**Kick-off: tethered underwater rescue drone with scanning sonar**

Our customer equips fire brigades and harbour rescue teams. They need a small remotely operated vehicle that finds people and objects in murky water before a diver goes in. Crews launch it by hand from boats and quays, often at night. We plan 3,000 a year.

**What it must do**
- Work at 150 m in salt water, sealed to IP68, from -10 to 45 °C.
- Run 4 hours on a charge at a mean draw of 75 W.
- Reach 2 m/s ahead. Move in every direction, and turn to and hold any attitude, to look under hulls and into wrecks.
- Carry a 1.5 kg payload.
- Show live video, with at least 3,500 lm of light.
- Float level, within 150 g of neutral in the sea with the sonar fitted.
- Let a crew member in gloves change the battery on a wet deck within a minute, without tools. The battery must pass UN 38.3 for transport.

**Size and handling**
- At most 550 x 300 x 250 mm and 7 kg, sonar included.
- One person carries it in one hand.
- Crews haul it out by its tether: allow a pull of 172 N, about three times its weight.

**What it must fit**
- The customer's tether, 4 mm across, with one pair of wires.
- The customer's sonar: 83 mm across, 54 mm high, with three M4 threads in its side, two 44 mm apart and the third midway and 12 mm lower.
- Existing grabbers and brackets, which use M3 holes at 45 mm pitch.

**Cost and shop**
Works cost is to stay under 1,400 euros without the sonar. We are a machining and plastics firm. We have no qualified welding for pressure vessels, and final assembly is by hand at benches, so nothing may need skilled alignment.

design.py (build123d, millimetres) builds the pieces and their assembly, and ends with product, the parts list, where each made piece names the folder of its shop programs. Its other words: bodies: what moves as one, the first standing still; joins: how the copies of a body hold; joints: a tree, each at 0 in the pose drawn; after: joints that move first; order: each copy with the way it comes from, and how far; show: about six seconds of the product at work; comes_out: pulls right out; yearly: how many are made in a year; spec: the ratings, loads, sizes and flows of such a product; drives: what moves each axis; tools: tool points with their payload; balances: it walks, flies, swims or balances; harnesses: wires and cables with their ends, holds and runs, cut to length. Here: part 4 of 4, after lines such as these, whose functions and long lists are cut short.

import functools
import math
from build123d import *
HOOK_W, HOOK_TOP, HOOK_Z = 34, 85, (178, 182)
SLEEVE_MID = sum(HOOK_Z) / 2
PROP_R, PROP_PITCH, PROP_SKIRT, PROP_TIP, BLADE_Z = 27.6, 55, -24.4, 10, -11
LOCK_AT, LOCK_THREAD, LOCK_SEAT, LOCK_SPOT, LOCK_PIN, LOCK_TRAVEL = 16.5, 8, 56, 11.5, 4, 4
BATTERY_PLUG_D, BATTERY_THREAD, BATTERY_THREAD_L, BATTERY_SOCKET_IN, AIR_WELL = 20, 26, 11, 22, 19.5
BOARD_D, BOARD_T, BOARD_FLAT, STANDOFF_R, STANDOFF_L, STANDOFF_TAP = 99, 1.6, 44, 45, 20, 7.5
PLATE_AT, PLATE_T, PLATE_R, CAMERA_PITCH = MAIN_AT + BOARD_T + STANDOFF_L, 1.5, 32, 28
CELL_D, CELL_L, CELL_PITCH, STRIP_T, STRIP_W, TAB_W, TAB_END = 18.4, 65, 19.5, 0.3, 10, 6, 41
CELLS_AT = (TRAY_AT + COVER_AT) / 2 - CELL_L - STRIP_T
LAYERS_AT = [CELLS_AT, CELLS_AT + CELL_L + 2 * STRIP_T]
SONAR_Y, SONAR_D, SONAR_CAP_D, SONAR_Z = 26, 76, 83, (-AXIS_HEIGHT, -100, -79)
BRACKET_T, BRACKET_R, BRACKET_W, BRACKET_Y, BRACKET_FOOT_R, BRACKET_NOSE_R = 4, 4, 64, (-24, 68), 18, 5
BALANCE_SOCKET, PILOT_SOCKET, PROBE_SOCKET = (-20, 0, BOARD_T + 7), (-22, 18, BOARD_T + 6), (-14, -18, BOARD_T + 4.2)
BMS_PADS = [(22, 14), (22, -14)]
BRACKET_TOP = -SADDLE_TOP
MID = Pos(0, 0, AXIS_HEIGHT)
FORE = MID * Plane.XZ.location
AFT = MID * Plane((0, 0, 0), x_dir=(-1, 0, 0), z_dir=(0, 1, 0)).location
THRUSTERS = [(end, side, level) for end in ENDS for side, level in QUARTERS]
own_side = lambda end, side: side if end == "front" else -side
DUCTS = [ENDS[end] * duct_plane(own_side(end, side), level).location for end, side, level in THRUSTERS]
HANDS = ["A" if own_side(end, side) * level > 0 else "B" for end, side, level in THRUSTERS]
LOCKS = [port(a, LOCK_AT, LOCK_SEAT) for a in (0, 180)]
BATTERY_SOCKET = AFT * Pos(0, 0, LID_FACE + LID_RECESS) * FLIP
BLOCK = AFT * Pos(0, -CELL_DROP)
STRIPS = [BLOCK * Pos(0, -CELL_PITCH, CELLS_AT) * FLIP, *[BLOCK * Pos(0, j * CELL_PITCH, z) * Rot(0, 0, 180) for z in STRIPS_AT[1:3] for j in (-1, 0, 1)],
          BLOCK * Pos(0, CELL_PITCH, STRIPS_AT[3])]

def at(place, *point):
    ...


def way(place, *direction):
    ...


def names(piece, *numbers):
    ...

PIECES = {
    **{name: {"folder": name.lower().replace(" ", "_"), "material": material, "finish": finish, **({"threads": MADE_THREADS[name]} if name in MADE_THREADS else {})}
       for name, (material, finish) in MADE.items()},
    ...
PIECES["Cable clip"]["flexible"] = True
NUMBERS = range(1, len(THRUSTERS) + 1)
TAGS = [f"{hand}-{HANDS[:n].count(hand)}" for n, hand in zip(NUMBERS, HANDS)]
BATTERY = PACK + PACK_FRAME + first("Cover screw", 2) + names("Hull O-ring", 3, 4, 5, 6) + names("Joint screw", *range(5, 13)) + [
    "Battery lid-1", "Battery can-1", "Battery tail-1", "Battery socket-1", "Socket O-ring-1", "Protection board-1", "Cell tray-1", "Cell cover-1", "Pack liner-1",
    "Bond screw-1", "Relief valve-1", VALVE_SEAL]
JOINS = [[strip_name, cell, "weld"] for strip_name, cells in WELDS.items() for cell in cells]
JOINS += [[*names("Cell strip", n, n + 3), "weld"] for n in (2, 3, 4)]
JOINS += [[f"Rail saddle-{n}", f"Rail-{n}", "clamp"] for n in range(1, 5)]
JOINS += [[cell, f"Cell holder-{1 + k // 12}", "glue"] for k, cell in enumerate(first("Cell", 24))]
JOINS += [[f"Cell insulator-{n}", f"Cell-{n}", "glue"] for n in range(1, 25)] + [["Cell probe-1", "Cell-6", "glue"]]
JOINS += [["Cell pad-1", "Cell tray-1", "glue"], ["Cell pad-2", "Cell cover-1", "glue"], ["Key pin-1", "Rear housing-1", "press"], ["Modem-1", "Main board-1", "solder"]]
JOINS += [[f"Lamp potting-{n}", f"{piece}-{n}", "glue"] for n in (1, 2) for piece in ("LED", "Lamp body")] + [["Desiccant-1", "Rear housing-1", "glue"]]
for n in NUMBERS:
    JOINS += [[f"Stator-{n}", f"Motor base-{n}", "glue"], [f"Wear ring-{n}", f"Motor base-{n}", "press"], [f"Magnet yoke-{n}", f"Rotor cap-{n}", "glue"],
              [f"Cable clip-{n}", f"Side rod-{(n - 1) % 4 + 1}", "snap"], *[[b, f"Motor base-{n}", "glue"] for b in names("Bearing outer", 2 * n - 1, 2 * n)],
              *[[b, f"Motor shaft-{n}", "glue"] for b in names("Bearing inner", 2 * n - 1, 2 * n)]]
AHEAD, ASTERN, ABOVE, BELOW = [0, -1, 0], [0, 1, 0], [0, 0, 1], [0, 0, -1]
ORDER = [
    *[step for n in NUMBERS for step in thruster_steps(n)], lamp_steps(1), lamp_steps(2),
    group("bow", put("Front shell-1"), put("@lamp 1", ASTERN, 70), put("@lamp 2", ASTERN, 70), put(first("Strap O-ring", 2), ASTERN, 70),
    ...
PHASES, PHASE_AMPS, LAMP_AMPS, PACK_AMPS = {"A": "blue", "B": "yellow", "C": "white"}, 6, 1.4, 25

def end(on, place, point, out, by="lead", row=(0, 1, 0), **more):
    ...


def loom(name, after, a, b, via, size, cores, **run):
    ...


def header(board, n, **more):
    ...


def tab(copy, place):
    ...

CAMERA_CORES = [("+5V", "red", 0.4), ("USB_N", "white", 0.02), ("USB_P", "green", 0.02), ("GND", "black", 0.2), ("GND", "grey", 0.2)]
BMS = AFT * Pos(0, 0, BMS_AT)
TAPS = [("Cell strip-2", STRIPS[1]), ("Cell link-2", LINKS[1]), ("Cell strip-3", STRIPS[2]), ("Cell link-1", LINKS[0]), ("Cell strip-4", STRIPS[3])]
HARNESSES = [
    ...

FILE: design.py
    {"name": "Throttle cable", "after": "@main board", "ends": {"a": header("Motor", 11), "b": header("Main", 2)}, "runs": [["a", 50, "b"]],
     "cables": [{"kind": "FFC 12-way 0.5 pitch", "from": "a", "to": "b", "amps": 0.05}]},
    loom("Camera lead", "@main board", end("Camera-1", FORE * Pos(0, 0, PLATE_AT + PLATE_T), (0, 0, -4), (0, 0, -1), f"JST GH {len(CAMERA_CORES)}", (1, 0, 0)),
         header("Main", 9), [45], "AWG28", CAMERA_CORES, cover="twisted"),
    {"name": "Balance leads", "after": "@aft layer",
     "ends": {"bms": end("Protection board-1", BMS, BALANCE_SOCKET, (0, 0, 1), "JST XH 5"), **{f"B{k}": tab(*tap) for k, tap in enumerate(TAPS, 1)}},
     "holds": {"near": {"at": at(AFT, -40, -2, CELLS_AT - 17), "along": way(AFT, -0.5, 0, 1)}, "far": {"at": at(BLOCK, -45, 0, CELLS_AT + 42), "along": ASTERN}},
     "runs": [["bms", 26, "near", 63, "far", 95, at(AFT, -44, 3, LAYERS_AT[1]), "B2"], ["near", 26, "B4"], ["far", 33, "B1"], ["far", 25, "B3"], ["far", 33, "B5"]],
     "wires": [[f"B{k}", f"bms.{k}", f"B{k}.1", "AWG26 white", 0.1] for k in range(1, 6)]}]
TAPE = {"tape": {"by": "tape", "on": "Cell-12", "at": at(BLOCK, 1.5 * CELL_PITCH + CELL_D / 2 + 2, CELL_PITCH, CELLS_AT + 55), "along": AHEAD}}
for (x, y), pole, colour, net, strip_number, via in zip(BMS_PADS, ("plus", "minus"), ("red", "black"), ("VBAT", "GND"), (8, 1), ([79, "tape", 109], [46])):
    HARNESSES += [loom(f"Pack {pole}", "@aft layer", tab(f"Cell strip-{strip_number}", STRIPS[strip_number - 1]),
                       end("Protection board-1", BMS, (x, y, BOARD_T), (1, 0, 0.5), "solder"), via, "AWG14 silicone", [(f"Pack {pole}", colour, PACK_AMPS)])
                  | {"holds": TAPE if "tape" in via else {}},
                  loom(f"Socket {pole}", "Protection board-1", end("Battery socket-1", BATTERY_SOCKET, (0, -y / 3, -BATTERY_SOCKET_IN), (0.7, -y / 40, -1)),
                       end("Protection board-1", BMS, (x, y, 0), (-1, -y / 35, -0.6), "solder"), [31], "AWG14 silicone", [(net, colour, PACK_AMPS)])]


ROTORS = [f"thruster {n}" for n in NUMBERS]
# A winding that reaches 5500 rpm under load on 21.6 V gives 0.03 N m an ampere at the shaft; the bridge's current limit sets the peak.
TORQUE_PER_AMP, LIMIT_AMPS = 0.03, 7


def burst(turns):
    return {"move": dict(zip(ROTORS, turns)), "seconds": 0.9, "steady": True}


# A rotor that turns with its hand pulls outward along its duct. Ahead, dive, sideways, turn on the spot, roll, pitch.
MANOEUVRES = [lambda f, s, v: f, lambda f, s, v: -v, lambda f, s, v: -s, lambda f, s, v: -f * s, lambda f, s, v: s * v, lambda f, s, v: f * v]
SHOW = [{"light": True, "seconds": 0.6}]
SHOW += [burst([760 * (1 if hand == "A" else -1) * sum(m(own_side(end, 1), s, v) for m in MANOEUVRES[:k + 1]) for (end, s, v), hand in zip(THRUSTERS, HANDS)])
         for k in range(len(MANOEUVRES))]

product = {
    "name": "Underwater rescue ROV with eight thrusters and sonar",
    "yearly": 3000,
    "pieces": PIECES,
    "bodies": {"frame": ["Rear housing-1"], "battery": BATTERY, "left lock": ["Lock knob-1"], "right lock": ["Lock knob-2"],
               **{f"rotor {n}": [f"Propeller {tag}", f"Magnet yoke-{n}", f"Rotor cap-{n}", f"Motor shaft-{n}", f"Set screw-{n}",
                                 *names("Hub screw", 2 * n - 1, 2 * n), *names("Bearing inner", 2 * n - 1, 2 * n)] for n, tag in zip(NUMBERS, TAGS)}},
    "joins": JOINS,
    "joints": [*[{"name": name, "type": "hinge", "on": "frame", "moves": f"rotor {n}", "at": at(duct, 0, 0, BLADE_Z), "axis": way(duct, 0, 0, 1)}
                 for n, name, duct in zip(NUMBERS, ROTORS, DUCTS)],
               *[{"name": name, "type": "slide", "on": "frame", "moves": name, "at": at(lock, 0, 0, 0), "axis": way(lock, 0, 0, 1), "range": [0, LOCK_TRAVEL]}
                 for name, lock in zip(("left lock", "right lock"), LOCKS)],
               {"name": "battery", "type": "slide", "on": "frame", "moves": "battery", "at": at(AFT, 0, 0, 0), "axis": ASTERN, "range": [0, 230], "comes_out": True,
                "after": {"left lock": LOCK_TRAVEL, "right lock": LOCK_TRAVEL}}],
    "drives": [{"joint": name, "by": [f"Stator-{n}", f"Magnet yoke-{n}"], "rated": TORQUE_PER_AMP * PHASE_AMPS, "peak": TORQUE_PER_AMP * LIMIT_AMPS, "speed": 33000}
               for n, name in zip(NUMBERS, ROTORS)],
    "tools": [{"on": "Sonar bracket-1", "at": at(MID, 0, SONAR_Y, BRACKET_TOP - BRACKET_T), "payload_kg": 1.5}],
    "balances": True,  # it swims
    "harnesses": HARNESSES,
    "order": ORDER,
    "show": SHOW,
    # The watts are the mean over a dive. The loads are the payload, and three times the weight hanging on the tether's cleat.
    "spec": {"grams": 6170, "size": [267, 480, None], "volts": 21.6, "watts": 75, "run_hours": 4, "ip": 68, "depth_m": 150, "celsius": [-10, 45], "rpm": 5500,
             "use": "underwater, salt water, outdoor",
             "loads": [{"on": "Sonar bracket-1", "newtons": 15, "way": BELOW},
                       {"on": "Rear shell-1", "newtons": 172, "way": ASTERN, "at": at(AFT, 0, HOOK_TOP - 11, SLEEVE_MID)}]},
}
